**Six-rotor drone for delivering meals**

**Who needs it**
A city delivery service flies hot meals from restaurant launch pads to pickup lockers. Riders are slow at peak hours. The drone lands on the locker's roof, leaves the carton and flies home with nobody on site.

**Goals**
- Carry 2.5 kg, packaging included, with at least 12 litres of room for food. Packaging is food grade.
- Reach a locker 4 km away in 6 minutes and return on one charge.
- Fly out of sight, see the landing mark with a carton aboard, and sense obstacles ahead. Links: the 1.4 GHz radio and the mobile network.
- Hold the meal even without power. Release it within 1 second, from no more than 70 mm above the roof.
- One person changes the battery in under a minute, without tools.

**Limits**
- Take-off mass: 10.5 kg at most.
- In flight: 1.6 m long, 1.6 m wide and 0.5 m high at most. Parked: 1.2 m square, with nothing taken off.
- Everything that touches the locker's roof stays within 550 x 450 mm.
- Our chargers serve 44.4 V packs. Pad supply is planned on 1.1 kW in loaded hover.

**Duty and environment**
- Touchdowns at 0.3 m/s, fully loaded, many times a day.
- Rain, steady wind of 12 m/s, -15 to 45 °C.
- After a failure in the air it meets the ground at no more than 7 m/s.

**Volume and cost**
- 500 aircraft a year.
- Build cost of €4,000 with one battery. Tooling has to pay back at this volume.

## Design

## What one delivery loads

I budget 7.0 kg for the aircraft and 2.5 kg for the meal: 9.5 kg, or 93 N.

- Hover: 93 / 6 = 15.5 N per rotor. For wind and control I want twice that, 31 N.
- Hard landing at 3 g: 280 N on the gear, 75 N on the carton's grip.
- Parachute opening at 5 g: 470 N, possibly all on one riser.

## Six rotors inside 1.6 m

Propellers of 480 mm leave 33 mm between the tips of corner and side rotors, whose shafts stand 513 mm apart. The whole measures 1,447 x 1,436 mm.

Each rotor needs 0.44 N m at 2,950 rpm to hover and 0.9 N m at 4,200 rpm for full thrust. A direct-drive outrunner gives 0.55 N m rated and 0.95 N m peak, so no reducer is needed; full thrust leaves only 5%, to be measured. Two 6 x 15 x 5 mm bearings carry its shaft.

Side motors hang, so satellite antennas on those arms see the sky. Rear motors stand on top, because hanging blades would strike the radio fins below the arms. The front motors hang too.

For parking, folding arms would need six stiff hinges. Folding blades are enough: turned inward they leave 2 x (483 + 31) = 1,028 mm. Each blade swings on a 4 mm shouldered pivot between hub and cap, and a 25 N wave spring stops it flapping when parked.

## Main choices

| Question | Chosen | Rejected, and why |
|---|---|---|
| Arms and plates | 7075 aluminium | Carbon-epoxy saves about 0.16 kg on the arms (377 g at 2.81 g/cm³ against 1.6), but costs more; the mass limit has room, though hover power may not |
| Frame | Two 1.5 mm plates, 34 mm apart, with arm sockets between | A load-bearing plastic hull needs thicker walls and metal inserts at every arm, so a dearer mould |
| Carton release | Two jaws on one crank | A servo for each jaw adds cost, and one failure leaves the carton hanging by an end |
| Motor controllers | In the pods | In the hull, the heat of six controllers would have to leave through plastic shells |

The side arms are the most stressed: 31 N x 342 mm = 10.6 N m at the socket's mouth, or 31 MPa in a 28 x 0.6 mm tube. Even three times the 37 MPa at the clocking holes is far below yield. Stiffness matters more. Front and rear tubes have 0.8 mm walls; the thinner side walls lower those arms' natural frequency, away from the rotors' 43 to 70 Hz (hover with an empty carton to full thrust).

## Letting go of the meal

Tongues on the jaws enter slots in the carton's end walls, 11.5 mm inboard of the pivots. The load therefore tries to open them. With 75 N on one jaw, its link carries 75 x 11.5 / 15.5 = 56 N, and even at right angles to it the 7 mm crank needs only 0.4 N m. The servo gives 0.65 N m rated and 2 N m peak.

Shut, the crank lies 12° past dead centre with a link on a stop, so the carton stays up without power. Opening takes 136° of crank. Four strippers beside the carton keep it from following the tongues.

## Standing on the locker

Each skid has one leg, so a single cross tube carries both. Four hollow rubber feet of about 15 N/mm each reach 280 N after 4.7 mm, and the bending of skids and cross tube makes it about 7 mm. That absorbs 0.98 J, or 0.45 m/s at 9.5 kg while the rotors still carry the weight.

Half the load, 140 N on one skid, puts 140 x 99 = 13.9 N m into the 20 x 0.8 mm cross tube at its block: 62 MPa, or 124 MPa if one skid takes everything. A landing on the heels twists each end with 140 x 220 = 31 N m, which is 1.1 MPa in the elbow's 45 mm bond, and bends its nylon sleeve round the leg at 41 MPa.

## Rain, rescue and sight

The deck's skirt laps over the lower shells, and the pods are gasketed. Computer, fan and plugs sit in a fenced front bay that drains outboard.

The parachute pulls on four eyes screwed to the frame, so the plastic roof is out of the load path. One eye at 470 N loads its M3 screw with 470 x 22 / 12 = 860 N, against about 2,260 N at yield. The 3 mm eye is weaker: 470 x 10 mm on the 28 mm³ beside its screw hole is 168 MPa, and 5052-H32 may yield at 160. It must become 4 mm thick, for about 100 MPa.

The camera bar's outer lenses stand 103 mm ahead of the carton. They see about 29° rearward past the carton's lower edge. A radar looks through the nose.

## Battery and leads

Twelve 11 Ah cells in series hold 488 Wh. The pack slides in from the rear onto a floating socket, and two spring plungers click in. Their holes leave 1.45 mm behind each pin, so a warm, longer pack still latches in a cold aircraft.

Six fused pairs of 1.5 mm² leads run inside the arms, each with a signal lead. Looms lie under the upper plate and pass the deck through foam seals.

## Pieces and processes at 500 a year

| Pieces | Material | Process and its demand |
|---|---|---|
| Blades, pods, sockets, gear fittings, jaws | PA6-GF30 | Injection moulding; draft, with critical bores finished afterwards |
| Hull shells, camera housing, fins | ASA | Injection moulding; 1.5 mm walls on the main shells, openings that pull without slides |
| Battery case | PC-ABS V0 | Injection moulding |
| Frame plates, tubes | 7075 | Profile cutting; sawing and drilling |
| Hubs, caps, leg blocks, struts | 6061 | Milling; each hub's pivot seats in one set-up |
| Lids, jaw brackets, parachute eyes | 5052 | Cutting, bending |
| Feet | EPDM | Rubber moulding |
| Gaskets, pads | Foam, silicone | Die cutting |
| Carton | Card | Cutting, folding, gluing |

Motors, servo, cells, plugs, cameras, radar, computer and parachute are bought.

## Building and servicing

1. Boards go onto the lower plate. Sockets, cross tube and upper plate close the frame.
2. Grip, wired arms, lower shells, camera bar and bonded legs follow.
3. Deck, computer and battery socket go on, then the top cover with its parachute.
4. Balanced propellers go on next, each changed by three screws. The battery slides in last.

Arms unclamp for repair. Legs are bonded and don't come off.

## Check against the brief

| Target | Verdict |
|---|---|
| 2.5 kg; 12 litres; food grade | Room and food grade met: 272 x 288 x 180 mm below the tongues is 14 litres; food board and food-grade glue; the carton's strength at 2.5 kg to be tested |
| 4 km out and back | To be tested: 12 min flying and 3 min hovering at 1.1 kW take 275 of 488 Wh; against the 12 m/s wind it must fly at 23 m/s, whose power has to be worked out |
| Sight and links | Fitted; to be tested |
| Hold and release | Hold without power met, as the load presses a link onto its stop; drop of 58 mm met, of 70 allowed; 0.5 s planned, to be tested |
| Battery change | No tools; time to be tested |
| 10.5 kg | Not shown yet: 9.5 kg is a budget, and the aluminium structure may bring it to 9.9 kg, 6% below the limit; to be weighed |
| Flying and parked size | Met: 1,447 x 1,436 x 443 mm of 1,600 x 1,600 x 500; about 1.03 m square of 1.2 |
| Roof area | Met: 465 x 395 mm of 550 x 450 |
| 44.4 V; 1.1 kW | Voltage met; 816 W at the shafts / 0.8, plus 30 W, is 1.05 kW at 9.5 kg, but about 1.11 kW at 9.9 kg; to be tested. At 9.9 kg the arms must become carbon-epoxy, which costs more and must be no stiffer than the aluminium, lest the arms ring with the rotors: 9.9 - 0.16 = 9.74 kg takes 1.09 kW, only 1% below the limit, before the stronger blade roots' mass and with the 0.8 assumed, so hover power must be measured with the arms chosen |
| 0.3 m/s touchdown | Met by calculation, at 0.45 m/s, while the rotors still carry the weight; foot stiffness, and the fatigue of fittings and bonds over many landings a day, to be tested |
| Rain, wind, temperature | To be tested |
| 7 m/s after failure | Parachute rated 6 m/s at 10 kg; opening height to be tested; below it, a fall of over 2.5 m misses the limit, which stays open until the buyer is asked |
| €4,000 | Not costed, nor is the moulds' payback at 500 a year: both need quotes; served by aluminium, simple moulds and one grip servo |

Weak spots, all still open:

- With a side rotor out and its opposite throttled back, four rotors need about 0.66 N m each for lift alone, above their rating. A corner rotor's opposite turns the same way, so there the other five must hold the heading, with up to 0.82 N m. The drone must land at once or use the parachute; how long the motors bear this is to be tested.
- Blade roots see about 80 MPa in bending at full thrust and need fatigue tests. Damp PA6-GF30 fatigues below that, and a flung blade can injure, so safe fatigue strength is missed: the root needs a thicker, wider section, to be worked out, which adds mass.
- If the crank opens slowly, a sticky carton may stay leaning on a stripper. With its rear end still up, it leaves 46 mm under a sensor near the front, not far from the 60 mm of a released carton, but only 16 mm under one near the rear. Lest the drone drag it off the roof, two carton sensors look down through the belly, 70 mm before and behind the middle, and the controller allows the flight home only when both read clear. This is still to be tested.
- The battery has no heater. Its power at -15 °C must be measured; if it sags, the pack needs a heater or the pads warm storage.
- Arm frequencies still have to be measured.

The model that follows has neither the stronger blade root, the thicker parachute eyes nor carbon-epoxy arms yet. Next:

1. Make the parachute eyes 4 mm thick, size the blade root and test its fatigue; release waits for this.
2. Try both carton sensors with sticky cartons; release waits for this too.
3. Weigh the first aircraft, settle the arms' material, and measure hover power and arm frequencies with those arms; release waits for this as well.
4. Ask the buyer about failures below the parachute's opening height; release waits for the answer.

design.py (build123d, millimetres) builds the pieces and their assembly, and ends with product, the parts list, where each made piece names the folder of its shop programs. Its other words: bodies: what moves as one, the first standing still; joins: how the copies of a body hold; joints: a tree, each at 0 in the pose drawn; stops: copies that meet at the end of a range; loops: pins that close a linkage; cables: drawn only; order: each copy with the way it comes from, and how far; show: about six seconds of the product at work; carries: the load of its use; yearly: how many are made in a year; spec: the ratings, loads, sizes and flows of such a product; drives: what moves each axis; tools: tool points with their payload; balances: it walks, flies, swims or balances; tolerances: datums, sizes and fits that matter, by piece. Part 1 of 4:

FILE: design.py
"""Six-rotor delivery drone with a carton gripped under its hull. x forward, y left, z up from the soles."""

import math
from bisect import bisect
from collections import namedtuple
from functools import cache

from build123d import *

# It flies in rain: the pods are sealed, the hull drains, boards are varnished, and screws in metal are set with threadlocker

DRAFT = 1  # outer faces of mouldings
CORE_DRAFT = 0.6  # bores, ribs and bosses
SHUT_DRAFT = 4  # notches where the mould's halves shut on each other
COVE, RIB_COVE, TIE_COVE = 1, 0.6, 0.7  # inside corners between walls, and at the roots of ribs and of the ties between bosses
M3, M3_CLEAR, M3_CORE = 3, 3.4, 2.5
M4, M4_CLEAR = 4, 4.5
PILOT = 2.4  # for 2.9 thread-forming screws
SHOULDER_THREAD_L, SHOULDER_NECK = 7, 1.5  # shoulder screws 4, M3
CLINCH_HOLE, CLINCH_HOLE_M4 = 4.2, 5.4  # self-clinching nuts and standoffs, of the hardened kind that 7075 needs

# Arms
ARM_Z = 332
ARM_ANGLE = 35  # corner arms, from the centre line
ARM_ROOT = 49  # their axes meet this far before and behind the middle
CORNER_REACH, SIDE_REACH = 530, 478
ARM_D, TUBE_WALL = 28, 0.8
SIDE_WALL = 0.6  # the short arms are thinner, so that all six ring below the rotors' 43 to 70 Hz
DOG_SEAT, DOG_HOLE = 19, 3.1  # blunt M3 x 6 screws clock the tubes; they end with the wall, clear of the leads

# Root sockets: inner end, the two bolt rows and the mouth, along the arm
Socket = namedtuple("Socket", "start rows mouth lug")
FRONT_SOCKET = Socket(95, (101, 128), 220, "side")
SIDE_SOCKET = Socket(50, (56, 92), 136, "side")
REAR_SOCKET = Socket(57, (63, 104), 165, "down")
SOCKET_D, SOCKET_BORE, SOCKET_DEPTH = 33, 28.1, 50
SOCKET_WAY = 24  # cable way through the tube's stop
BOLT_SPAN, BOLT_BOSS, BOLT_CORE = 39, 8.6, 4.5  # the bosses drop over standoffs in the lower plate, which dowel them
COLLAR_D, COLLAR_L = 35, 24
LUG_REACH, LUG_HALF, SLIT, SLIT_L = 26.5, 5.4, 2, 33
CLAMP_R, CLAMP_SCREWS = 22, (6, 18)
SOCKET_PIN = 12  # clocking screw, from the mouth
AERIAL_PORT, AERIAL_PORT_D = 58, 3  # for the cellular lead

# Motor pods
POD_D, POD_HALF, POD_BORE, POD_FLOOR = 62, 17, 58, 3
NECK_D, NECK_END, NECK_STOP, NECK_WAY = 32.4, 62, 32, (27.4, 24)
GLUE_GAP = 0.1
NECK_PIN, NECK_PORT, PORT_D = 54, 50, 6  # from the motor's axis; the port takes glue or an antenna lead
GROMMET_FLANGE, GROMMET_GRIP, COAX_D = 7.4, 3.5, 1.4
LID_D, LID_T = 61.4, 1.5
WASHER_T, THIN_WASHER = 0.8, (7, 3.2, 0.5)
PAD_AT, PAD_SIZE = (-5, -4), (22, 26, 1.75)  # very soft gap filler under the bridge only; 20 % of squeeze take 15 N
GASKET_T, GASKET_FITTED, GASKET_WEB = 2, 1.3, 3  # closed-cell EPDM foam, squeezed 35 %; like all seals it is drawn at its free size
ESC_D, BOARD_T = 56, 1.6
POD_RIM = LID_T + GASKET_FITTED - POD_HALF
LID_SCREW_R, LID_SCREW_START, LID_HOLE = 23.5, 30, 3.2
LAMP_W, LAMP_H = 18, 11
PHASE_R, PHASE_SIZE, PHASE_PITCH = 19, (5.2, 13.4, 16), 3.5  # MR30 connector, sealed in the floor under a slot of the motor
LIMITER_D, LIMITER_HEAD = 4.5, (7, 1)  # brass bushes take the pull of the motor's screws off the nylon
ESC_SEAT = LID_T + POD_FLOOR + LIMITER_HEAD[1] - POD_HALF  # three more pass through the controller and stop the lid, whatever the board's thickness
ESC_TOP, ESC_HOLE = ESC_SEAT - LIMITER_HEAD[1], LIMITER_D - 0.05

# Motor: 5008 outrunner, four M3 on a 25 circle below, a 10 pilot and three M3 on a 20 circle above
MOTOR_D, MOTOR_H, MOTOR_BASE = 54, 23, 48
MOTOR_PCD, HUB_PCD, HUB_PILOT = 25, 20, 10
STATOR_D, STATOR_Z, STATOR_STACK, STATOR_SLOTS = 49, 12, 8, 24
BEARING_BORE, BEARING_D, BEARING_W, BEARING_ZS = 6, 15, 5, (1.5, 13)  # 696

# Propeller
PIVOT_R, PIVOT_D, PIVOT_L, BLADE_HOLE = 17, 4, 14, 4.15
SEAT_D, SEAT_DEPTH, CAP_HOLE = 4.02, 2, 4.03  # a blade's 350 N go through the pivot's shoulder into its seat and the cap, and not through its thread
SEAT_POSITION, THREAD_POSITION, CAP_POSITION = 0.025, 0.035, 0.02  # the zones in which the pivots' seats, their threads and the cap's holes lie
HUB_T, HUB_D, HUB_LOBE, HUB_SINK = 9, 30, 6, 6.8  # its M3 x 12 screws end inside the bell's thread, 1.45 above the coils
CAP_T, CAP_BORE, CAP_SCALLOP = 2, 6, 7.4  # the hub's screws pass the cap, so a propeller is built, balanced and changed as one
WAVE_SIZE, WAVE_T, WAVE_TURNS = (8, 5), 0.25, 5  # crest-to-crest spring, 15 N/mm: the stack's -0.4 to +0.7 leave 31 to 15 N
WAVE_FREE, WAVE_FITTED, WAVE_PRESS = 4.4, 2.7, 0.2  # 25 N hold a blade with 40 N mm, against the 15 N mm of its weight, and damp its lag
ROOT_D, ROOT_T = 13, PIVOT_L - SEAT_DEPTH - 2 * WASHER_T - WAVE_FITTED - CAP_T
BLADE_LAND = 0.8  # edges are blunt
# The pitch gives 15.5 N at 2,950 rpm and 0.44 N m, and 31 N at 4,200 rpm and 0.9 N m
BLADE_ROWS = [  # radius, leading edge, trailing edge, pitch angle, thickness
    (20, 5.5, -5.5, 0, 4.4), (30, 5.5, -5.5, 3, 4.4), (42, 9, -10, 17, 4.3), (58, 15, -21, 25, 4), (75, 16, -23, 24, 3.6), (110, 14, -19, 19.5, 3),
    (150, 11, -14, 16, 2.4), (190, 8, -11, 13.5, 2), (220, 5, -9, 12, 1.6), (233, 1, -9, 11, 1.4), (240, -4, -10, 10.5, 1.2)]
FOLD_BACK, FOLD_FORWARD = 115, 117  # a folded blade meets its neighbour
BLADE_Z = POD_HALF + MOTOR_H + HUB_T + WASHER_T + ROOT_T / 2

Arm = namedtuple("Arm", "name root heading reach socket hangs turn angle")  # turn: 1 is anticlockwise from above
ARMS = [
    Arm("front left", ARM_ROOT, ARM_ANGLE, CORNER_REACH, FRONT_SOCKET, True, 1, 110),
    Arm("front right", ARM_ROOT, -ARM_ANGLE, CORNER_REACH, FRONT_SOCKET, True, -1, 33),
    Arm("right", 0, -90, SIDE_REACH, SIDE_SOCKET, True, -1, 28),
    Arm("rear right", -ARM_ROOT, ARM_ANGLE - 180, CORNER_REACH, REAR_SOCKET, False, 1, 108),
    Arm("rear left", -ARM_ROOT, 180 - ARM_ANGLE, CORNER_REACH, REAR_SOCKET, False, -1, 65),
    Arm("left", 0, 90, SIDE_REACH, SIDE_SOCKET, True, 1, 43)]

# Antennas
PUCK_D, PUCK_H, PUCK_SCREWS = 44, 18, 34
SADDLE_FOOT, SADDLE_TOP, SADDLE_T = 11, 20.8, 2.2  # from the arm's axis
FIN_ROOT, FIN_TIP, FIN_H, FIN_WALL, FIN_CANT = (-74, -38, 18), (-57, -39, 13), 108, 1.5, 10  # from, to, width
FIN_FOOT, FIN_DRAIN = 9, 3  # its foot wraps neck and tube, and is bonded all round; the tip has a drain hole

# Frame
PLATE_T, FRAME_HALF = 1.5, 17
LOWER_Z, UPPER_Z = ARM_Z - FRAME_HALF - PLATE_T, ARM_Z + FRAME_HALF
LOWER_TOP, UPPER_TOP = LOWER_Z + PLATE_T, UPPER_Z + PLATE_T
POWER_AT, POWER_SIZE, POWER_HOLES, STANDOFF_H = (-24, 0), (96, 84), (86, 74), 8
FLIGHT_AT, FLIGHT_SIZE, FLIGHT_HOLES = (82, 0), (54, 54), (45, 45)
DAMPER_D, DAMPER_H, DAMPER_NECK, MASS_SIZE = 8, 8, 4, (34, 34, 4)  # board and steel mass, 58 g on 1.6 N/mm, ring at 26 Hz
PILLAR_D, PILLAR_THREAD, NOSE_PILLAR = 8, 8, (168, 41)  # they tie the plates under the parachute eyes, and beside and over the camera struts
RADAR_X, RADAR_SIZE, RADAR_SCREWS = 193, (10, 48, 28), 12

# Sockets and pads, each from its board's middle; the arms' are given for the left side
ARM_PLUGS = {FRONT_SOCKET: ((38, 26), (38, 15)), SIDE_SOCKET: ((13, 24), (24, 24)), REAR_SOCKET: ((-42, 19), (-42, 29))}  # XT30 for power, JST GH for signals
XT30_PITCH, LEAD_HOLE = 5, 4.4  # the battery leads are 6 mm2
POWER_PLUGS = {"plus": (38, 6), "minus": (38, -6), "flight": (4, 35), "throttles": (-13, 35), "switch": (28, 35),
               "servo": (-14, -35), "computer": (4, -35), "parachute": (28, -35)}
FLIGHT_PLUGS = {"power": (-22, 0), "throttles": (-9, -22.5), "compass": (4, -22.5), "battery": (14, 0), "radar": (22, 0), "sensor": (-6, 22.5), "rear sensor": (7, 22.5),
                "left antenna": (-23, 15), "right antenna": (-23, -15)}
ESC_PADS = {"plus": (5, 13), "minus": (-4, 13), "signal": (-23, 0)}
ESC_PHASES = [(-5.5, 5 - 9 * k) for k in range(3)]

# Landing gear
LEG_X, TRACK, SKID_Z, SKID_HALF = 40, 185, 38, 220
LEG_D, FITTING_D, FITTING_STOP, FITTING_CORE = 20, 24.4, 13, 18.6
ELBOW_ARM, ELBOW_L, TEE_HALF, TEE_L, POST_L = 58, 38, 45, 42, 36
ELBOW_BOLTS, ELBOW_PAD = (24, 48), 12.5
TEE_MIDDLE, WEB_T, WEB_R = 27, 4, 14
FOOT_D, FOOT_H, FOOT_SPIGOT, POST_TOP = 25, 22, 18, 70
SOLE_D, SOLE_T, FOOT_WAIST, FOOT_RIBS, FOOT_RIB_T = 21, 4, 19.6, (7.5, 13, 18.5), 3
FOOT_CORE = 17  # a bellows of 40 Shore A, 15 N/mm: 3 g are reached at 0.45 m/s, after 7 mm
BLOCK_Y, BLOCK_T, BLOCK_W, BLOCK_BOLTS = 80, 12, 38, 30  # two M4 a block take the 31 N m of a landing on the heels

# Hull: the plan's corners as x, y, radius; the shells as height and how far rear, side and nose stand in
HULL_PLAN = [(-158, 102, 18), (0, 108, 1500), (172, 102, 40), (207, 48, 45)]
WALL = 1.5
BELLY_Z, DECK_Z, ROOF_Z, CHIN_X = 284, 356, 405, 155
BELLY_ROWS = [(BELLY_Z, 15, 22, 34), (287, 10, 14, 24), (293, 6, 8, 14), (304, 3, 3.6, 6), (318, 1, 1.2, 1.8), (ARM_Z, 0, 0, 0)]
DECK_ROWS = [(ARM_Z, 0, 0, 0), (343, 0.7, 0.7, 0.7), (DECK_Z, 2, 2, 2)]
CANOPY_ROWS = [(DECK_Z, 2, 2, 2), (369, 3.5, 3.5, 6), (383, 8, 7, 15), (394, 17, 13, 31), (401, 29, 20, 51), (ROOF_Z, 44, 29, 72)]
BELLY_SCREWS = [(x, y) for x in (-58, 84) for y in (-72, 72)]
CHIN_SCREWS = [(178, y) for y in (-42, 42)]
CANOPY_SCREWS = [(x, side * y) for x, y in ((-112, 86), (140, 66)) for side in (-1, 1)]
WELL_D, WELL_FLOOR = 6.8, 2  # screw wells
INLET_X, INLET_Y, INLET_PITCH, INLET_SIZE = 128, 58, 7, (3, 20)  # air inlets face down
SENSORS_AT = [(70, 36), (-70, 36)]  # carton sensors, one for each end
EYE_X, EYE_SCREW_Y, EYE_Y, EYE_W, EYE_T, EYE_H, EYE_HOLE = 58, 96.5, 105, 22, 3, 13, 10
EYE_HEEL, EYE_BREAK, SPACER_D, SPACER_L = 12, 0.7, 6, 6  # one eye alone bears the opening; it is screwed metal to metal, and its hole is eased for the cord
FAN_X, FAN_SIZE, FAN_HOLES, FAN_BORE = 168, 30, 24, 27.6
COMPUTER_X, COMPUTER_SIZE, COMPUTER_HOLES, COMPUTER_BOSS, COMPUTER_BODY = 128, (46, 76), (38, 68), 6, 9
HOOD_PLAN, HOOD_END, HOOD_H, HOOD_WALL = [(100, 30.2, 4), (158, 30.2, 20), (185.6, 17.6, 4)], 115, 26.4, 1.2  # all of the fan's air goes through the fins
HOOD_SCREW, HOOD_EAR = (156, 34), 3
OUTLET_XS, OUTLET_SIZE = (-130, -116, -102), (10, 5)  # in the canopy's rim, on both sides
SKIRT_Z, SKIRT_GAP, SKIRT_TOP = ARM_Z - 4, 0.3, ARM_Z + 2  # the deck's rim laps over belly and chin
GATE_RELIEF = (0.75, 12)  # a pocket inside the skirt, so far from the chin and so wide, clears the stub of the chin's gate
RAIN_RIB, RAIN_RIB_X, LIP_SIZE = (1.4, 200.4, 8), 83.65, (1.3, 4)  # the rib stops the battery; with a lip inside the canopy it fences in the front bay
CORD_D, CORD_GAP = 2.5, 1.7  # a sponge cord between lip and canopy holds off the rain that the airstream drives
DRAIN_AT, DRAIN_D = (108, 88), 3  # the bay drains far outboard of the boards
HARNESS_X, HARNESS_Y, HARNESS_HOLE, HARNESS_COLLAR = 93, 51, (10, 24), 5  # two ways through the deck, with collars, and beside the boards
SEAL_SIZE = (7.5, 30, 3)  # two halves of foam close round the leads
SEAL_LEADS = {"mains": (-9, 4.6), "thick": (-3.8, 2.6), "thin": (0, 2), "radio": (3.2, COAX_D), "cellular": (6.1, COAX_D), "canopy": (9.8, 3)}  # how far outboard of its middle, and across
LEAD_SOCKET_Y, LEAD_SOCKET = 80, (12, 8, 12)  # the canopy's two leads plug in on the deck
SWITCH_AT, SWITCH_D, SWITCH_DEPTH = (106, 52), 12, 23  # arming switch

# Parachute
CHUTE_SIZE, CHUTE_H, CHUTE_WALL = (136, 100), 38, 1.2
CHUTE_SCREWS, CHUTE_EARS, CHUTE_BOSS = (116, 60), 148, 7
TRIGGER_AT, TRIGGER_SLOT, RISER_X = (52, -16), (15, 7), 50  # the slot passes the trigger's plug
SPRUE_AT, SPRUE_BOSS, SPRUE_DRILL, DRILL_POINT = (20, 0, ROOF_Z + CHUTE_BOSS - 1.5), 6.4, 5, 118  # the sprue's boss ends below the pack, and a drill's point takes its stub away
CHANNEL_XS, CHANNEL_H, CHANNEL_COVER = (44, 102), 4, (50, 19, 0.25)  # the trigger's lead lies in a raised channel of the roof, shut off from the battery by a strip

# Battery
PACK_REAR, PACK_L, PACK_W, PACK_HALF, PACK_WALL, RUNNER_H = -142, 225, 150, 22, 1.5, 1
PACK_CORNER, SEAM_STEP, SEAM_DEPTH = 7, 0.8, 1.4  # the lid's tongue lies in a step of the tray
RUNNER_Y = 47  # over a strip of the upper plate
GUIDE_Y, HOLD_DOWN_Y, HOLD_DOWN_GAP = 75.6, 69, 0.6  # the guides leave 0.3 a side; the canopy holds the pack down at its stiff edges
PACK_AT = (PACK_REAR + PACK_L / 2, 0, DECK_Z + RUNNER_H + PACK_HALF)
CELL_SIZE, CELL_STACK, CELL_X = (195, 71, 5.9), 6, -10.2  # the stacks may swell by 4 mm, 11 %
CELL_PAD_SIZE, CELL_PAD_Y = (180, 10, 6), 64
VENT_X, VENT_D, VENT_PATCH = -95, 8, 16  # it lies outside the canopy
TAB_Y, TAB_SIZE, TAB_SLOT = 16, (3.5, 15, 0.4), (17, 1)  # the tabs are folded and welded to their straps in front of the holder
HOLDER_X, HOLDER_SIZE = CELL_X + CELL_SIZE[0] / 2, (140, 38, 1)  # it is stuck to the cells' front ends, so their length scatters at the rear, where there is room
BULKHEAD_X, BULKHEAD_SIZE, BULKHEAD_RIBS = 92.8, (1.6, 136, 24), (35.6, 66)  # it walls the tabs off from the monitor, and its ribs stop the holder
MONITOR_X, MONITOR_SIZE = 98.2, (8, 120, 20)  # upright
PLUG_SIZE, PLUG_NOSE, JACK_L = (12, 34, 12), 9, 13
JACK_MOUNTS = [(-1.5, 24), (7, 30)]  # from its middle, on each side and level with the plug's axis, so that mating doesn't tip it
MOUNT_D, MOUNT_NECK, MOUNT_BORE, MOUNT_H, JACK_EAR = 10, 7.5, 4.5, 5, 2  # the jack floats 0.7 each way in rubber
MOUNT_WASHER = 9  # a flange below and a washer above hold each grommet, and can't pass the ear
JACK_BOSS, JACK_STOP_X = RUNNER_H + PACK_HALF - MOUNT_H / 2 - WASHER_T, 101.4
TERMINAL_Y, TERMINAL_Z, LUG_T, LUG_PALM = 7, 12, 1, 9
LUG_BARREL, BOOT_WALL = (6, 5.5, 16), 1  # across, from and to: the lugs point sideways under rubber boots, 13 from the heat sink
LATCH_OUT, LATCH_Y, LATCH_BOSS, LATCH_THREAD, LATCH_PIN, LATCH_TRAVEL = 8, 21, 14, 8, 4, 4
RAMP_TOP, RAMP_L, RAMP_ANGLE = -154, 7.5, 30  # the latch pins ride up and click in
LATCH_HOLE, LATCH_SLACK = (LATCH_PIN + 0.7, LATCH_PIN + 2.2), 1.1  # the holes run on to the rear, so that a warm battery latches in a cold aircraft
HANDLE_OUT, HANDLE_YS, HANDLE_BAR, HANDLE_H = 35, (11, 73), 4, 8
HANDLE_BOW, HANDLE_SPLAY, HANDLE_RIB, BRIDGE_OUT = 5, 5, 22, 16
FINGER_RIB, HANDLE_TIE = 3, 3  # the fingers pull on this rib, which is tied to the bar in its middle

# Camera bar
CAMERA_AT, CAMERA_H, LENS_Y, CAMERA_END, CAMERA_WAIST, CAMERA_BUMP = (240, 0, 272), 30, 55, 17, 13, 19
CAMERA_DRAFT, CAMERA_EDGE, CAMERA_BAND, CAMERA_STEP = 3, 5, 12, 0.8
COMPASS_AT, COMPASS_SIZE = (5, -36.5), (10, 14, 3.5)  # 160 mm from the battery's leads
MIDDLE_LENS_X, LENS_D, SPINE_T, SPINE_SCREW_Y, SPINE_LEAD = 3, 14, 3, 24, (-5, 36)  # M12 x 0.5 lenses
CAMERA_RIM = -SPINE_T - GASKET_FITTED  # the spine covers the rim and its gasket, and stops on the screws' bosses
LENS_COLLAR, CAMERA_DRAIN = 3, (34, 2)  # dew leaves by two holes, and not by the lenses
VIDEO_LEAD, COMPASS_LEAD = 2.6, 1.6  # each fills its bush
STRUT_AT, STRUT_ANGLE, STRUT_T, STRUT_SCREWS, STRUT_FOOT, STRUT_TOE = (174, 13), 31, 10, (0, 10), 77, 5

# Carton
CARTON_L, CARTON_W, CARTON_Z, CARTON_H, CARD_T = 274, 290, 58, 224, 1
CARTON_SLOT = (52, 14)

# Grip
JAW_X, JAW_Z, JAW_W, TAB_W, JAW_T = 148, 291, 72, 48, 2.8
JAW_FACE, TAB_FACE, TONGUE_TIP, TONGUE_DROP = 2.6, -10, -26, 41  # from the pivot
TONGUE_T, TONGUE_W, TONGUE_LIP, LIP_ANGLE = 3.2, 30, 2, 20  # its narrow tip finds a slot 10 aside; its lip hooks behind the wall, and slopes 29 deg down when open
JAW_EYE, KNUCKLE_R, KNUCKLE_W, FORK_GAP, FORK_W = (-3, 15.5), 4.4, 4.4, 6, 14
PIN_D, PIN_HOLE, CLIP_D, CLIP_T = 4, 4.1, 3.2, 0.6  # DIN 6799 3.2
BRACKET_T, BRACKET_IN, BRACKET_X, BRACKET_SCREWS = 1.5, 36.3, (-22, 3), (-15, 28)
STRIPPER_FACE, STRIPPER_DROP, STRIPPER_LEAD = -9.5, 27, 5  # the brackets' ears reach down beside the carton, 1.5 off its walls: they centre it, and strip it off the tongues
CRANK_Z, CRANK_R, CRANK_TURN, HORN_Y = 300, 7, 136, -3.4  # the jaws open 49 deg, and the tongues' tips end 22 outside the strippers
CRANK_HOME, STOP_X = 12, 24  # shut, the crank is so far past dead centre, and the load holds the front link against a stop
CARTON_LIFT = 0.4  # the tongues raise the carton as the crank goes over dead centre
LINK_T, LINK_W = 5, 9.6
SERVO_L, SERVO_W, SERVO_MID, SERVO_HOLES, SERVO_HORN = 40.4, 20, -10.1, (49.5, 10), 19.5  # standard servo case
CRADLE_T, CRADLE_SCREWS, CRADLE_EAR = 8, 70, 5
CRADLE_Y = HORN_Y - SERVO_HORN - CRADLE_T / 2

UP = (Align.CENTER, Align.CENTER, Align.MIN)
DOWN = (Align.CENTER, Align.CENTER, Align.MAX)
FLIP = Rot(180, 0, 0)


def tan(degrees):
    return math.tan(math.radians(degrees))


def polar(radius, degrees):
    return radius * math.cos(math.radians(degrees)), radius * math.sin(math.radians(degrees))


def grid(centre, pitch):
    return [(centre[0] + i * pitch[0] / 2, centre[1] + j * pitch[1] / 2) for i in (-1, 1) for j in (-1, 1)]


def mirrored(corners):
    """A whole outline from the corners of its left half, given from rear to front."""
    return [*corners, *((x, -y, r) for x, y, r in reversed(corners))][::-1]


def rounded(corners, z=0):
    """A face through corners (x, y, radius)."""
    points, ends = [Vector(x, y, z) for x, y, _ in corners], []
    for k, (point, (*_, radius)) in enumerate(zip(points, corners)):
        back, on = (points[k - 1] - point).normalized(), (points[(k + 1) % len(points)] - point).normalized()
        half = math.acos(back.dot(on)) / 2
        run = radius / math.tan(half)
        ends.append((point + back * run, point + (back + on).normalized() * (radius / math.sin(half) - radius), point + on * run))
    arcs = [Edge.make_three_point_arc(*end) for end in ends if (end[0] - end[2]).length > 1e-6]
    lines = [Edge.make_line(ends[k - 1][2], end[0]) for k, end in enumerate(ends) if (ends[k - 1][2] - end[0]).length > 1e-6]
    return Face(Wire(arcs + lines))


def between(rows, x):
    """The row at x, on curves that pass through the rows and never overshoot them."""
    x = min(max(x, rows[0][0]), rows[-1][0])
    k = min(bisect([row[0] for row in rows], x), len(rows) - 1) - 1
    rates = [[(v - u) / (b[0] - a[0]) for u, v in zip(a, b)] for a, b in zip(rows, rows[1:])]
    slopes = [rates[0], *([2 * p * q / (p + q) if p * q > 0 else 0 for p, q in zip(a, b)] for a, b in zip(rates, rates[1:])), rates[-1]]
    step = rows[k + 1][0] - rows[k][0]
    t = (x - rows[k][0]) / step
    return [(1 + 2 * t) * (1 - t) ** 2 * a + t * (1 - t) ** 2 * step * p + t * t * (3 - 2 * t) * b + t * t * (t - 1) * step * q
            for a, b, p, q in zip(rows[k], rows[k + 1], slopes[k], slopes[k + 1])][1:]


def skin(plan, rows, closed, wall=0):
    """A smooth body through plans at the rows' heights. closed: 1 if it has a roof, -1 a floor. With wall: the room inside, which runs past the rim."""
    rim, end = (rows[0][0], rows[-1][0])[::closed]
    rim, end, wires = rim - closed * bool(wall), end - closed * wall, []
    for k, share in enumerate((0, 0.05, 0.17, 0.34, 0.52, 0.68, 0.81, 0.91, 0.97, 1)):
        z = rim + (end - rim) * share
        tried = [[inset + run for inset in between(rows, z + closed * rise)] for run, rise in (polar(wall, a) for a in range(0, 91, 10))]
        slack = 0.03 * bool(wall) * (k < 2) * (2 - k)  # keeps the draft past the rim
        wires.append(plan(*(max(insets) - slack for insets in zip(*tried)), z).outer_wire())
    return Solid.make_loft(wires)


def boss(d, height, at=(0, 0, 0), draft=CORE_DRAFT):
    """A drafted round boss or core pin, d across at its root; a negative height points down."""
    return Solid.make_cone(d / 2, d / 2 - abs(height) * tan(draft), abs(height), Plane(at, x_dir=(1, 0, 0), z_dir=(0, 0, math.copysign(1, height))))


def rib(size, height, at, draft=CORE_DRAFT):
    """A drafted block, of that size at its root; a negative height points down."""
    less = 2 * abs(height) * tan(draft)
    wires = [Wire.make_polygon([(x, y, at[2] + rise) for x, y in (corners[0], corners[2], corners[3], corners[1])])
             for rise, corners in ((0, grid(at, size)), (height, grid(at, (size[0] - less, size[1] - less))))]
    return Solid.make_loft(wires, ruled=True)


def rooted(shape, way=1, radius=RIB_COVE):
    """A rib that stands on a wall, or with way -1 hangs from it, with its root rounded."""
    box = shape.bounding_box()
    z = box.min.Z if way > 0 else box.max.Z
    wall = Solid.make_box(box.size.X + 10, box.size.Y + 10, 1, Plane((box.min.X - 5, box.min.Y - 5, z - (way > 0))))
    both = wall.fuse(shape)
    face = min(both.faces().filter_by(Plane.XY), key=lambda face: abs(face.center().Z - z))
    return both.fillet(radius, face.inner_wires()[0].edges()) - wall


def coved(room, radius=COVE):
    """The room under a roof, with its upper edge rounded."""
    return room.fillet(radius, room.faces().sort_by(Axis.Z)[-1].edges())


def turned(points, axis=Axis.X):
    """A body of revolution about X or Y from points (along, radius)."""
    corners = [(a, 0, r) if axis == Axis.X else (0, a, r) for a, r in points]
    return Solid.revolve(Face(Wire.make_polygon(corners)), 360, axis)


def arm_place(arm, along=0):
    return Location((arm.root, 0, ARM_Z), (0, 0, arm.heading)) * Pos(along, 0, 0)


def pod_place(arm):
    return arm_place(arm, arm.reach) * (FLIP if arm.hangs else Location())


def socket_place(arm):
    """Lugs at the side point outboard on the front arms and aft on the side arms."""
    return arm_place(arm, arm.socket.mouth) * (FLIP if arm.socket.lug == "side" and arm.heading < 0 else Location())


def rotor_place(arm):
    """On the motor's mounting face, turned to the first blade."""
    return Location((pod_place(arm) * Pos(0, 0, POD_HALF)).position, (0, 0, arm.angle)) * (FLIP if arm.hangs else Location())


def blade_place(arm, k):
    return Location((pod_place(arm) * Pos(0, 0, BLADE_Z)).position, (0, 0, arm.angle + 120 * k)) * Pos(PIVOT_R, 0, 0)


def strut_place(side):
    return Location((STRUT_AT[0], side * STRUT_AT[1], LOWER_Z), (0, 0, side * STRUT_ANGLE))


def plan_of(place):
    return place.position.X, place.position.Y


FRAME_BOLTS = [plan_of(arm_place(arm, row) * Pos(0, side * BOLT_SPAN / 2, 0)) for arm in ARMS for row in arm.socket.rows for side in (-1, 1)]
BLOCK_HOLES = grid((LEG_X, 0), (BLOCK_BOLTS, 2 * BLOCK_Y))
STRUT_HOLES = [plan_of(strut_place(side) * Pos(u, 0, 0)) for side in (1, -1) for u in STRUT_SCREWS]
STRUT_FEET = [plan_of(strut_place(side) * Pos(STRUT_FOOT, 0, 0)) for side in (1, -1)]
BRACKET_HOLES = [(end * (JAW_X + BRACKET_SCREWS[0]), side * BRACKET_SCREWS[1]) for end in (1, -1) for side in (-1, 1)]
CRADLE_HOLES = [(SERVO_MID + side * CRADLE_SCREWS / 2, CRADLE_Y) for side in (-1, 1)]
CLINCH_NUTS = BELLY_SCREWS + CHIN_SCREWS + BRACKET_HOLES + STRUT_HOLES[::2]
RADAR_HOLES = [(RADAR_X, side * RADAR_SCREWS / 2) for side in (-1, 1)]
EYE_HOLES = grid((0, 0), (2 * EYE_X, 2 * EYE_SCREW_Y))
NOSE_PILLARS = [(NOSE_PILLAR[0], side * NOSE_PILLAR[1]) for side in (1, -1)]
STRUT_PILLARS = STRUT_HOLES[1::2]
PILLARS = EYE_HOLES + NOSE_PILLARS + STRUT_PILLARS
EYE_Z = UPPER_TOP + SPACER_L
LID_HOLES = [polar(LID_SCREW_R, LID_SCREW_START + 120 * k) for k in range(3)]
MOTOR_HOLES = [polar(MOTOR_PCD / 2, 45 + 90 * k) for k in range(4)]
PIVOT_HOLES = [polar(PIVOT_R, 120 * k) for k in range(3)]
HUB_HOLES = [polar(HUB_PCD / 2, 60 + 120 * k) for k in range(3)]
JACK_X = PACK_REAR + PACK_L + 2 + JACK_L / 2
JACK_HOLES = [(JACK_X + x, side * y) for side in (-1, 1) for x, y in JACK_MOUNTS]
FAN_SCREWS = grid((FAN_X, 0), (FAN_HOLES, FAN_HOLES))[::3]
HOOD_SCREWS = [(HOOD_SCREW[0], side * HOOD_SCREW[1]) for side in (-1, 1)]
HARNESS_HOLES = [(HARNESS_X, side * HARNESS_Y) for side in (1, -1)]
LATCHES = [(PACK_REAR - LATCH_OUT, side * LATCH_Y) for side in (1, -1)]


# ---- Rotors

def blade_radii():
    """Where the blade's sections stand: closer at root and tip."""
    first, last = BLADE_ROWS[0][0], BLADE_ROWS[-1][0]
    return [first + (last - first) * (0.4 * k / 24 + 0.3 * (1 - math.cos(math.pi * k / 24))) for k in range(25)]


def blade_section(radius):
    lead, trail, pitch, thick = between(BLADE_ROWS, radius)
    camber = 0.3 * pitch / 22
    sides = []
    for way, share in ((1, 0.5 + camber), (-1, 0.5 - camber)):
        points = []
        for u, full in ((0, 0), (0.08, 0.6), (0.3, 1), (0.55, 0.88), (0.8, 0.48), (1, 0)):
            y = lead + (trail - lead) * u
            points.append(Vector(radius - PIVOT_R, y, y * tan(pitch) + way * (BLADE_LAND / 2 + share * full * (thick - BLADE_LAND))))
        sides.append(points)
    upper, lower = sides
    return Wire([Edge.make_spline(upper, parameters=[0, 0.12, 0.33, 0.57, 0.8, 1]), Edge.make_line(upper[-1], lower[-1]),
                 Edge.make_spline(lower[::-1], parameters=[0, 0.2, 0.43, 0.67, 0.88, 1]), Edge.make_line(lower[0], upper[0])])


@cache
def make_left_blade():
    """Turns anticlockwise from above; the pivot is the origin."""
    with BuildPart() as blade:
        add(Solid.make_loft([blade_section(radius) for radius in blade_radii()]))
        add([boss(ROOT_D, way * ROOT_T / 2, draft=DRAFT) for way in (1, -1)])
        Cylinder(BLADE_HOLE / 2, 2 * ROOT_T, mode=Mode.SUBTRACT)
    return blade.part


@cache
def make_right_blade():
    with BuildPart() as blade:
        add(make_left_blade())
        mirror(about=Plane.XZ, mode=Mode.REPLACE)
    return blade.part


def hub_outline():
    with BuildSketch() as outline:
        Circle(HUB_D / 2)
        with PolarLocations(PIVOT_R / 2, 3):
            SlotCenterToCenter(PIVOT_R, 2 * HUB_LOBE)
        fillet([v for v in outline.vertices() if abs(math.hypot(v.X, v.Y) - HUB_D / 2) < 0.01 and abs(v.Y) > 0.01], 4)
    return outline.sketch


@cache
def make_hub():
    with BuildPart() as hub:
        extrude(hub_outline(), HUB_T)
        with Locations((0, 0, HUB_T)):
            Hole(HUB_PILOT / 2)
            with Locations(*PIVOT_HOLES):
                CounterBoreHole(M3 / 2, SEAT_D / 2, SEAT_DEPTH)
            with Locations(*HUB_HOLES):
                CounterSinkHole(M3_CLEAR / 2, HUB_SINK / 2, counter_sink_angle=90)  # ISO 10642 M3
    return hub.part


@cache
def make_hub_cap():
    with BuildPart() as cap:
        with BuildSketch():
            with PolarLocations(PIVOT_R / 2, 3):
                SlotCenterToCenter(PIVOT_R, 2 * HUB_LOBE)
            Circle(CAP_BORE / 2, mode=Mode.SUBTRACT)
            with Locations(*HUB_HOLES):
                Circle(CAP_SCALLOP / 2, mode=Mode.SUBTRACT)
            with Locations(*PIVOT_HOLES):
                Circle(CAP_HOLE / 2, mode=Mode.SUBTRACT)
        extrude(amount=CAP_T)
    return cap.part


@cache
def make_motor_base():
    with BuildPart() as base:
        Cylinder(MOTOR_BASE / 2, 4, align=UP)
        Cylinder(9, BEARING_ZS[1] + BEARING_W, align=UP)  # bearing tube
        Cylinder(6, 2 * MOTOR_H, mode=Mode.SUBTRACT)
        Cylinder(BEARING_D / 2, BEARING_ZS[0] + BEARING_W, align=UP, mode=Mode.SUBTRACT)
        with Locations((0, 0, BEARING_ZS[1])):
            Cylinder(BEARING_D / 2, BEARING_W, align=UP, mode=Mode.SUBTRACT)
        with Locations(*MOTOR_HOLES):
            Cylinder(M3 / 2, 4, align=UP, mode=Mode.SUBTRACT)
        with BuildSketch():
            with PolarLocations(PHASE_R, 4):
                SlotOverall(14, 7, rotation=90)  # leads and drains
        extrude(amount=4, mode=Mode.SUBTRACT)
    return base.part


@cache
def make_motor_stator():
    with BuildPart() as stator:
        with Locations((0, 0, STATOR_Z)):
            Cylinder(STATOR_D / 2, STATOR_STACK)
            Cylinder(STATOR_D / 2 - 1.5, STATOR_STACK + 5)  # coil heads
            Cylinder(9, MOTOR_H, mode=Mode.SUBTRACT)
            with PolarLocations(STATOR_D / 2 - 3, STATOR_SLOTS):
                Box(10, 1, MOTOR_H, mode=Mode.SUBTRACT)
    return stator.part


@cache
def make_motor_bell():
    rim, gap, shaft, pilot = MOTOR_D / 2, STATOR_D / 2 + 0.3, BEARING_BORE / 2 - 0.02, HUB_PILOT / 2 - 0.02
    with BuildPart() as bell:
        with BuildSketch(Plane.XZ):
            Polygon((0, 0.5), (shaft, 0.5), (shaft, 19), (13, 19), (14, 20), (gap, 20), (gap, 4.5), (rim, 4.5), (rim, 20), (rim - 1.5, 21.5), (15, 21.5),
                    (14, MOTOR_H), (pilot, MOTOR_H), (pilot, MOTOR_H + 2.5), (pilot - 0.5, MOTOR_H + 3), (0, MOTOR_H + 3), align=None)
        revolve()
        with Locations((0, 0, MOTOR_H)):
            with Locations(*HUB_HOLES):
                Cylinder(M3 / 2, 4, align=DOWN, mode=Mode.SUBTRACT)
        with BuildSketch(Plane.XY.offset(19)):
            with PolarLocations(20, 6, 30):
                SlotOverall(11, 5, rotation=90)  # cooling windows
        extrude(amount=4, mode=Mode.SUBTRACT)
    return bell.part


def ring(outer, inner, height):
    with BuildPart() as piece:
        with BuildSketch():
            Circle(outer / 2)
            Circle(inner / 2, mode=Mode.SUBTRACT)
        extrude(amount=height)
    return piece.part


@cache
def make_motor_bearing():
    return ring(BEARING_D, BEARING_BORE, BEARING_W)


@cache
def make_wave_washer():  # drawn a little into the washer that it presses on
    outer, inner = WAVE_SIZE
    rise = WAVE_T - 0.05  # from a crest to the next turn's
    wave = (WAVE_FITTED + WAVE_PRESS - WAVE_T - (WAVE_TURNS - 1) * rise) / WAVE_TURNS
    with BuildPart() as spring:
        with BuildSketch(Plane.XZ):
            for k in range(WAVE_TURNS):
                middle = wave / 2 + k * (wave + rise)
                with BuildLine():
                    lower, upper = (Spline([(n * (outer + inner) / 16, z + (-1) ** k * wave / 2 * math.cos(n * math.pi / 4)) for n in range(-6, 7)]) for z in (middle, middle + WAVE_T))
                    Line(lower @ 0, upper @ 0)
                    Line(lower @ 1, upper @ 1)
                make_face()
        extrude(amount=outer, both=True)
        Cylinder(outer / 2, 3 * WAVE_FREE, mode=Mode.INTERSECT)
        Cylinder(inner / 2, 3 * WAVE_FREE, mode=Mode.SUBTRACT)
    return spring.part


# ---- Pods

def pod_room():
    return coved(boss(POD_BORE, 2 * POD_HALF - POD_FLOOR, (0, 0, -POD_HALF)))


def neck_core():
    seat = ARM_D / 2 + GLUE_GAP
    mouth = seat + (NECK_END - NECK_STOP) * tan(CORE_DRAFT)
    way = [Wire([Edge.make_ellipse(NECK_WAY[0] / 2 - less, NECK_WAY[1] / 2 - less, Plane.YZ.offset(x))]) for x, less in ((-NECK_STOP, 0), (-25, 0.2))]
    return turned([(-NECK_END, 0), (-NECK_END, mouth), (-NECK_STOP, seat), (-NECK_STOP, 0)]).fuse(Solid.make_loft(way))


def lamp_window():
    return rib((12, LAMP_W), LAMP_H, (POD_D / 2, 0, POD_RIM), 3)


@cache
def pod_moulding():
    """The motor stands on +z, the lid closes -z, the arm comes from -x."""
    seat, floor = ESC_SEAT, POD_HALF - POD_FLOOR
    with BuildPart() as pod:
        add([boss(POD_D, way * POD_HALF, draft=DRAFT) for way in (1, -1)])
        fillet(pod.edges().group_by(Axis.Z)[-1], 2)
        add(turned([(-NECK_END, 0), (-NECK_END, NECK_D / 2), (-20, NECK_D / 2), (-20, 0)]))
        for x, wide in ((-41, 15.8), (-31, 16.9), (-20, 21.5)):  # the neck flares into the drum
            with BuildSketch(Plane.YZ.offset(x)):
                Ellipse(wide, 14.9)
        loft()
        add(boss(8, 5, (-NECK_PIN, 0, DOG_SEAT - 5), 3))
        add([pod_room(), neck_core(), lamp_window(), boss(POD_D + 0.6, 3, (0, 0, POD_RIM - 3), DRAFT)], mode=Mode.SUBTRACT)
        with Locations((0, 0, POD_HALF)):  # the motor's pilot
            add(ring(BEARING_D - 0.1, BEARING_D - 3.5, BEARING_ZS[0] - 0.3))
        chamfer(pod.edges().filter_by(GeomType.CIRCLE).filter_by(lambda edge: abs(2 * edge.radius - BEARING_D) < 0.2).sort_by(Axis.Z)[-1], 0.4)
        for k, (x, y) in enumerate(LID_HOLES):
            add(boss(6.2, seat - floor, (x, y, floor)))
            add(rib((5, 2), seat - floor + 1, (LID_SCREW_R + 3.6, 0, floor)).rotate(Axis.Z, LID_SCREW_START + 120 * k))
            add(boss(PILOT + 0.1, floor - seat - 1, (x, y, seat)), mode=Mode.SUBTRACT)
        with BuildSketch(Plane.XY.offset(floor)):
            with Locations(*MOTOR_HOLES):
                Circle(LIMITER_D / 2 - 0.03)
            with Locations((PHASE_R, 0)):
                SlotOverall(PHASE_SIZE[1] + 2 * GLUE_GAP, PHASE_SIZE[0] + 2 * GLUE_GAP, rotation=90)
        extrude(amount=POD_FLOOR, mode=Mode.SUBTRACT)
        with Locations((-NECK_PORT, 0, 0)):
            Cylinder(PORT_D / 2, POD_HALF, align=DOWN, mode=Mode.SUBTRACT)
    return pod.part


@cache
def make_pod():
    with BuildPart() as pod:
        add(pod_moulding())
        with Locations((-NECK_PIN, 0, 0)):
            Cylinder(M3 / 2, DOG_SEAT, align=UP, mode=Mode.SUBTRACT)
    return pod.part


@cache
def make_limiter():
    with BuildPart() as limiter:
        Cylinder(LIMITER_D / 2, POD_FLOOR, align=UP)
        Cylinder(LIMITER_HEAD[0] / 2, LIMITER_HEAD[1], align=DOWN)
        Hole(LID_HOLE / 2)
    return limiter.part


@cache
def make_phase_connector():  # both halves, mated: the motor's is sealed in with silicone, the controller's pulls off
    with BuildPart() as connector:
        with BuildSketch():
            SlotOverall(PHASE_SIZE[1], PHASE_SIZE[0], rotation=90)
        extrude(amount=-PHASE_SIZE[2])
    return connector.part


def pod_disc(d, thickness, hole=LID_HOLE):
    with BuildPart() as disc:
        with BuildSketch():
            Circle(d / 2)
            with Locations(*LID_HOLES):
                Circle(hole / 2, mode=Mode.SUBTRACT)
        extrude(amount=thickness)
    return disc.part


@cache
def make_pod_lid():
    return pod_disc(LID_D, LID_T)


@cache
def make_thermal_pad():
    with BuildPart() as pad:
        with BuildSketch():
            RectangleRounded(*PAD_SIZE[:2], 3)
        extrude(amount=PAD_SIZE[2])
    return pad.part


@cache
def make_pod_gasket():  # its three eyes seal the lid's screws
    with BuildPart() as gasket:
        with BuildSketch():
            Circle(LID_D / 2)
            Circle(LID_D / 2 - GASKET_WEB - 0.1, mode=Mode.SUBTRACT)
            with Locations(*LID_HOLES):
                Circle(LIMITER_D / 2 + GASKET_WEB + 0.1)
                Circle(LIMITER_D / 2, mode=Mode.SUBTRACT)
        extrude(amount=GASKET_T)
    return gasket.part


@cache
def make_motor_controller():
    return pod_disc(ESC_D, BOARD_T, ESC_HOLE)


@cache
def make_lamp_lens():
    with BuildPart() as lens:
        add(boss(POD_D + 3, LAMP_H, (0, 0, POD_RIM), 3))
        add(lamp_window(), mode=Mode.INTERSECT)
        add(boss(POD_BORE + 0.2, -LAMP_H, (0, 0, POD_RIM + LAMP_H)), mode=Mode.SUBTRACT)
    return lens.part


def neck_seat():
    """What a saddle sits on: the pod's neck, and the bare tube inboard of it."""
    return turned([(-90, 0), (-90, ARM_D / 2 + GLUE_GAP), (-NECK_END - 0.3, ARM_D / 2 + GLUE_GAP), (-NECK_END - 0.3, NECK_D / 2 + 0.05), (0, NECK_D / 2 + 0.05), (0, 0)])


@cache
def make_antenna_saddle():
    """In the pod's coordinates, turned over."""
    under = SADDLE_TOP - SADDLE_T
    with BuildPart() as saddle:
        add(boss(PUCK_D, -SADDLE_T, (-NECK_PORT, 0, SADDLE_TOP), 3))
        add(rib((22, 22), SADDLE_FOOT + 2 - under, (-NECK_PORT, 0, under), DRAFT))
        add(neck_seat(), mode=Mode.SUBTRACT)
        with Locations((-NECK_PORT, 0, SADDLE_TOP)):
            Hole(GROMMET_FLANGE / 2 + 0.1)
            with Locations((0, -PUCK_SCREWS / 2), (0, PUCK_SCREWS / 2)):
                Hole(M3_CLEAR / 2)
    return saddle.part


@cache
def make_grommet(bore=COMPASS_LEAD):
    with BuildPart() as grommet:
        Cylinder(GROMMET_FLANGE / 2, 0.6, align=UP)
        Cylinder(PORT_D / 2 + 0.1, GROMMET_GRIP, align=DOWN)
        with Locations((0, 0, -GROMMET_GRIP)):
            Cone(PORT_D / 2 - 0.2, PORT_D / 2 + 0.4, 0.7, align=DOWN)  # barb
        Cylinder(bore / 2, 3 * GROMMET_GRIP, mode=Mode.SUBTRACT)
    return grommet.part


@cache
def make_satellite_antenna():
    with BuildPart() as puck:
        Cylinder(PUCK_D / 2, 7, align=UP)
        add(boss(PUCK_D - 2, PUCK_H, draft=4))
        fillet(puck.edges().group_by(Axis.Z)[-1], 4)
        with Locations((0, -PUCK_SCREWS / 2), (0, PUCK_SCREWS / 2)):
            Cylinder(M3 / 2, 6, align=UP, mode=Mode.SUBTRACT)
    return puck.part


def fin_body(wall=0):
    wires = []
    for z, (start, end, wide) in ((SADDLE_TOP - 3 - 7 * bool(wall), FIN_ROOT), (FIN_H - wall, FIN_TIP)):
        start, end, half = start + wall * 1.6, end - wall, wide / 2 - wall
        wires.append(rounded([(start, -half, 3), (end, -half, 3), (end, half, 3), (start, half, 3)], z).outer_wire())
    return Solid.make_loft(wires, ruled=True)

@cache
def make_antenna_fin():
    """In the pod's coordinates, turned over."""
    start, end, wide = FIN_ROOT
    middle, saddle = (start + end) / 2, NECK_D / 2 + FIN_WALL
    with BuildPart() as fin:
        add(fin_body())
        fillet(fin.edges().group_by(Axis.Z)[-1], 1.4)
        add(rib((end - start + 1, wide + 1), SADDLE_TOP - 3 - (SADDLE_FOOT + 2), (middle, 0, SADDLE_FOOT + 2), DRAFT))
        add(rib((end - start + 1.4, 2 * saddle), saddle - FIN_FOOT, (middle, 0, FIN_FOOT), DRAFT) & turned([(start - 2, 0), (start - 2, saddle), (end + 2, saddle), (end + 2, 0)]))
        add([neck_seat(), fin_body(FIN_WALL)], mode=Mode.SUBTRACT)
        with Locations(((FIN_TIP[0] + FIN_TIP[1]) / 2, 0, FIN_H)):
            Hole(FIN_DRAIN / 2, 2 * FIN_WALL)
    return fin.part


@cache
def make_radio_antenna():  # a dipole strip on the fin's trailing wall
    lean = math.degrees(math.atan((FIN_ROOT[1] - FIN_TIP[1]) / (FIN_H - FIN_WALL - SADDLE_TOP + 10)))
    with BuildPart() as strip:
        with Locations(Location((FIN_TIP[1] - FIN_WALL, 0, FIN_H - FIN_WALL), (0, -lean, 0)) * Pos(-0.5, 0, -3)):
            Box(1, 4, 76, align=DOWN)
    return strip.part


@cache
def make_cellular_antenna():
    """In the socket's coordinates; its foot lies under the clamp screws."""
    with BuildPart() as paddle:
        with BuildSketch(Plane.XZ.offset(-LUG_REACH - 0.3)):
            with Locations((-3, 0)):
                RectangleRounded(40, 22, 3)
        extrude(amount=-2.5)
        with Locations((-COLLAR_L / 2, LUG_REACH - 3, LUG_HALF)):
            Box(COLLAR_L - 4, 10, 2, align=UP)
        with Locations(*[(-x, CLAMP_R, 0) for x in CLAMP_SCREWS]):
            Cylinder(M3_CLEAR / 2, 20, mode=Mode.SUBTRACT)
    return paddle.part


# ---- Arms

def tube(d, length, holes=(), wall=TUBE_WALL):
    """Along +x from the origin. holes: place, diameter, and 1, -1 or 0 for the upper wall, the lower wall or both."""
    with BuildPart() as piece:
        with BuildSketch(Plane.YZ):
            Circle(d / 2)
            Circle(d / 2 - wall, mode=Mode.SUBTRACT)
        extrude(amount=length)
        for x, size, side in holes:
            with Locations((x, 0, side * d / 2)):
                Cylinder(size / 2, d if side else 2 * d, mode=Mode.SUBTRACT)
    return piece.part


def arm_tube_sizes(arm):
    """Length, holes and wall; the motor's side is +z. Front and side tubes are holed through at the root, to serve left and right."""
    length = arm.reach - NECK_STOP - arm.socket.mouth + SOCKET_DEPTH
    holes = [(SOCKET_DEPTH - SOCKET_PIN, DOG_HOLE, 0 if arm.hangs else 1), (length + NECK_STOP - NECK_PIN, DOG_HOLE, 1)]
    return length, holes + [(length + NECK_STOP - NECK_PORT, PORT_D, -1)] * (arm.socket != FRONT_SOCKET), SIDE_WALL if arm.socket == SIDE_SOCKET else TUBE_WALL


@cache
def make_front_arm():
    return tube(ARM_D, *arm_tube_sizes(ARMS[0]))


@cache
def make_side_arm():
    return tube(ARM_D, *arm_tube_sizes(ARMS[2]))


@cache
def make_rear_arm():
    return tube(ARM_D, *arm_tube_sizes(ARMS[3]))


def lug_turn(sizes):
    """From a lug at +y to where this socket has it."""
    return Rot(-90 * (sizes.lug == "down"), 0, 0)


def socket_cores(sizes):
    """The tube's seat with the slit, and the cable way from the inner end."""
    length, stop, seat_r = sizes.mouth - sizes.start, -SOCKET_DEPTH - 2.5, SOCKET_BORE / 2 - 0.02
    seat = turned([(0, 0), (0, seat_r + 0.5), (-0.8, seat_r), (-SOCKET_DEPTH, seat_r - (SOCKET_DEPTH - 1) * tan(0.55)), (-SOCKET_DEPTH, SOCKET_WAY / 2), (stop, SOCKET_WAY / 2 - 0.1), (stop, 0)])
    slit = Solid.extrude(Face(Wire.make_polygon([(0, 0, -SLIT / 2), (0, 0, SLIT / 2), (-SLIT_L, 0, SLIT / 2 - 0.35), (-SLIT_L, 0, 0.35 - SLIT / 2)])), (0, LUG_REACH + 1, 0))
    wide = SOCKET_D / 2 - 2
    way = turned([(-length, 0), (-length, wide), (stop, wide - (length + stop) * tan(CORE_DRAFT)), (stop, 0)])
    return seat.fuse(lug_turn(sizes) * slit), way


@cache
def socket_moulding(sizes):
    """The mouth is the origin, the arm points to +x."""
    length, sleeve, collar = sizes.mouth - sizes.start, SOCKET_D / 2, COLLAR_D / 2
    with BuildPart() as piece:
        add(turned([(0, 0), (0, collar - 0.6), (-0.6, collar), (-COLLAR_L + 1.5, collar), (-COLLAR_L, sleeve), (-length, sleeve), (-length, 0)]))
        if sizes.lug == "side":
            add([rib((COLLAR_L - 2, LUG_REACH - 10), way * LUG_HALF, (-COLLAR_L / 2, LUG_REACH / 2 + 5, 0), DRAFT) for way in (1, -1)])
        else:
            add(rib((COLLAR_L - 2, 2 * LUG_HALF + 0.3), 10 - LUG_REACH, (-COLLAR_L / 2, 0, -10)))
        add(boss(8, 5, (-SOCKET_PIN, 0, DOG_SEAT - 5), 3))
        for row in sizes.rows:
            for way in (1, -1):
                add(rib((3.2, BOLT_SPAN), way * FRAME_HALF, (row - sizes.mouth, 0, 0)))
                add([boss(BOLT_BOSS, way * FRAME_HALF, (row - sizes.mouth, side * BOLT_SPAN / 2, 0)) for side in (-1, 1)])
        add(socket_cores(sizes), mode=Mode.SUBTRACT)
        add([boss(BOLT_CORE, -way * FRAME_HALF, (row - sizes.mouth, side * BOLT_SPAN / 2, way * FRAME_HALF)) for row in sizes.rows for side in (-1, 1) for way in (1, -1)], mode=Mode.SUBTRACT)
        if sizes.lug == "side":
            with Locations(*[(-x, CLAMP_R, 0) for x in CLAMP_SCREWS]):
                Cylinder(M3_CLEAR / 2, 3 * LUG_HALF, mode=Mode.SUBTRACT)
    return piece.part


def socket(sizes):
    """The seat is bored straight, so that the collar grips."""
    with BuildPart() as piece:
        add(socket_moulding(sizes))
        with BuildSketch(Plane.YZ):
            Circle(SOCKET_BORE / 2)
        extrude(amount=-SOCKET_DEPTH, mode=Mode.SUBTRACT)
        with Locations((-SOCKET_PIN, 0, 0)):
            Cylinder(M3 / 2, DOG_SEAT, align=UP, mode=Mode.SUBTRACT)
    return piece.part


@cache
def make_front_socket():
    with BuildPart() as piece:
        add(socket(FRONT_SOCKET))
        with Locations(Location((-AERIAL_PORT, 0, 0), (-90, 0, 0))):
            Cylinder(AERIAL_PORT_D / 2, SOCKET_D, align=UP, mode=Mode.SUBTRACT)
    return piece.part


@cache
def make_side_socket():
    return socket(SIDE_SOCKET)


@cache
def make_rear_socket():
    with BuildPart() as piece:
        add(socket(REAR_SOCKET))
        with Locations(*[lug_turn(REAR_SOCKET) * Pos(-x, CLAMP_R, 0) for x in CLAMP_SCREWS]):
            Cylinder(M3_CLEAR / 2, 3 * LUG_HALF, mode=Mode.SUBTRACT)
    return piece.part


# ---- Frame

PLATE_SIDE = [(-151, 50, 5), (-128, 82, 8), (-EYE_X - 8, 101.5, 12), (EYE_X + 8, 101.5, 12), (146, 96, 6)]
EYE_WINDOW_Y, EYE_WINDOW_R = 76, 6  # the window before each rear parachute eye stops short, so that a broad rail carries the eye to the side arm's socket
EYE_WINDOW = [(-48, 50, 4), (-28, 50, 4), (-28, EYE_WINDOW_Y, EYE_WINDOW_R), (-48, EYE_WINDOW_Y, EYE_WINDOW_R)]
SHARED_WINDOWS = [[(-112, 77, 2), (-84, 60, 3), (-68, 60, 3), (-68, 89, 3)], EYE_WINDOW, [(-12, 51, 4), (12, 51, 4), (12, 91, 4), (-12, 91, 4)],
                  [(93, 74, 3), (108, 76, 3), (130, 90, 1), (93, 91, 3)], [(-138, 47, 3), (-112, 30, 3), (-98, 50, 3), (-124, 67, 3)], [(121, 65, 3), (136, 44, 3), (156, 58, 3), (141, 79, 3)]]


def plate(nose, windows, middle, holes):
    with BuildPart() as piece:
        with BuildSketch():
            add(rounded(mirrored(PLATE_SIDE + nose)))
            for window in SHARED_WINDOWS + windows:
                add([rounded(window), rounded([(x, -y, r) for x, y, r in reversed(window)])], mode=Mode.SUBTRACT)
            add([rounded(mirrored(window)) for window in middle], mode=Mode.SUBTRACT)
            for d, places in holes:
                with Locations(*places):
                    Circle(d / 2, mode=Mode.SUBTRACT)
        extrude(amount=PLATE_T, dir=(0, 0, 1))
    return piece.part


@cache
def make_lower_plate():
    windows = [[(48, 32, 4), (104, 32, 4), (102, 62, 4), (48, 62, 4)], [(64, 70, 3), (76, 70, 3), (76, 88, 3), (64, 88, 3)]]
    middle = [[(-124, 9, 3), (-102, 9, 3), (-88, 36, 3), (-75, 36, 3)], [(-65, 18, 5), (17, 18, 5)], [(32, 18, 4), (52, 18, 4)], [(67, 22, 4), (97, 22, 4)], [(112, 20, 4), (125, 20, 4)],
              [(141, 30, 4), (165, 34, 4)]]
    clinched = FRAME_BOLTS + CLINCH_NUTS + grid(POWER_AT, POWER_HOLES)
    holes = [(M3_CLEAR, PILLARS + CRADLE_HOLES + RADAR_HOLES + [(STOP_X, 0)]), (DAMPER_NECK, grid(FLIGHT_AT, FLIGHT_HOLES)), (CLINCH_HOLE, clinched), (CLINCH_HOLE_M4, BLOCK_HOLES)]
    return plate([(184, 48, 10), (199, 24, 6)], windows, middle, holes)


@cache
def make_upper_plate():
    windows = [[(50, 50, 4), (102, 35.5, 4), (102, 63.5, 4), (78, 66, 4), (78, 80, 3), (64, 80, 3), (64, 68, 4), (50, 68, 4)]]
    middle = [[(-143, 32, 3), (-120, 14, 3)], [(-100, 10, 3), (-80, 43.5, 5), (-6, 43.5, 5)], [(4, 42, 5), (40, 42, 5), (114, 26, 5)], [(124, 20, 4), (158, 44, 4)]]
    nose = [(176, 54, 8), (188, 24, 8), (188, 13, 3), (177, 13, 3), (173, 18, 4), (166, 20, 3)]  # it leaves the fan free
    return plate(nose, windows, middle, [(M3_CLEAR, FRAME_BOLTS + PILLARS), (M4_CLEAR, BLOCK_HOLES)])  # both boards come out through the middle windows


@cache
def make_pillar():
    with BuildPart() as pillar:
        Cylinder(PILLAR_D / 2, 2 * FRAME_HALF)
        Hole(M3_CORE / 2)
        with Locations((0, 0, FRAME_HALF), Location((0, 0, -FRAME_HALF), (180, 0, 0))):
            Hole(M3 / 2, PILLAR_THREAD)
    return pillar.part


def board(size, holes, hole=3.2):
    with BuildPart() as piece:
        with BuildSketch():
            RectangleRounded(*size, 4)
            with GridLocations(*holes, 2, 2):
                Circle(hole / 2, mode=Mode.SUBTRACT)
        extrude(amount=BOARD_T)
    return piece.part


@cache
def make_power_board():
    with BuildPart() as power:
        add(board(POWER_SIZE, POWER_HOLES))
        with Locations(POWER_PLUGS["plus"], POWER_PLUGS["minus"]):
            Hole(LEAD_HOLE / 2)
    return power.part


@cache
def make_flight_controller():
    return board(FLIGHT_SIZE, FLIGHT_HOLES, DAMPER_NECK)


@cache
def make_sensor_mass():
    with BuildPart() as mass:
        with BuildSketch():
            RectangleRounded(*MASS_SIZE[:2], 3)
        extrude(amount=MASS_SIZE[2])
    return mass.part


@cache
def make_damper():
    """A hollow ball that buttons into the plate below and the board above."""
    with BuildPart() as damper:
        with Locations((0, 0, DAMPER_H / 2)):
            Sphere(DAMPER_D / 2)
        for z, way, grip in ((0, -1, PLATE_T), (DAMPER_H, 1, BOARD_T)):
            with Locations(Plane((0, 0, z), z_dir=(0, 0, way))):
                Cylinder(DAMPER_D / 2 - 0.5, 1.2, align=DOWN)
                Cylinder(DAMPER_NECK / 2 + 0.02, grip, align=UP)
                with Locations((0, 0, grip)):
                    Cone(DAMPER_NECK / 2 + 0.6, DAMPER_NECK / 2 - 0.2, 1.2, align=UP)
        with Locations((0, 0, DAMPER_H / 2)):
            Sphere(DAMPER_D / 2 - 1, mode=Mode.SUBTRACT)
        Cylinder(1.2, 4 * DAMPER_H, mode=Mode.SUBTRACT)
    return damper.part


@cache
def make_radar():
    with BuildPart() as radar:
        Box(*RADAR_SIZE, align=UP)
        fillet(radar.edges().filter_by(Axis.X), 3)
        with Locations((0, -RADAR_SCREWS / 2), (0, RADAR_SCREWS / 2)):
            Cylinder(M3 / 2, 6, align=UP, mode=Mode.SUBTRACT)
    return radar.part


# ---- Landing gear

CROSS_TUBE_L = 2 * (TRACK - FITTING_STOP)
CROSS_TUBE_HOLES = [(CROSS_TUBE_L / 2 + side * (TRACK - bolt), DOG_HOLE, 0) for side in (-1, 1) for bolt in ELBOW_BOLTS]
LEG_L = ARM_Z - SKID_Z - 2 * FITTING_STOP
SKID_L = 2 * (SKID_HALF - FITTING_STOP)
FITTING_SEAT = LEG_D / 2 + GLUE_GAP


@cache
def make_cross_tube():
    return tube(LEG_D, CROSS_TUBE_L, CROSS_TUBE_HOLES)


@cache
def make_leg():
    return tube(LEG_D, LEG_L)


@cache
def make_skid():
    return tube(LEG_D, SKID_L)


def leg_block_outline():
    with BuildSketch() as outline:
        RectangleRounded(BLOCK_W, 2 * FRAME_HALF, 1)
    return outline.sketch
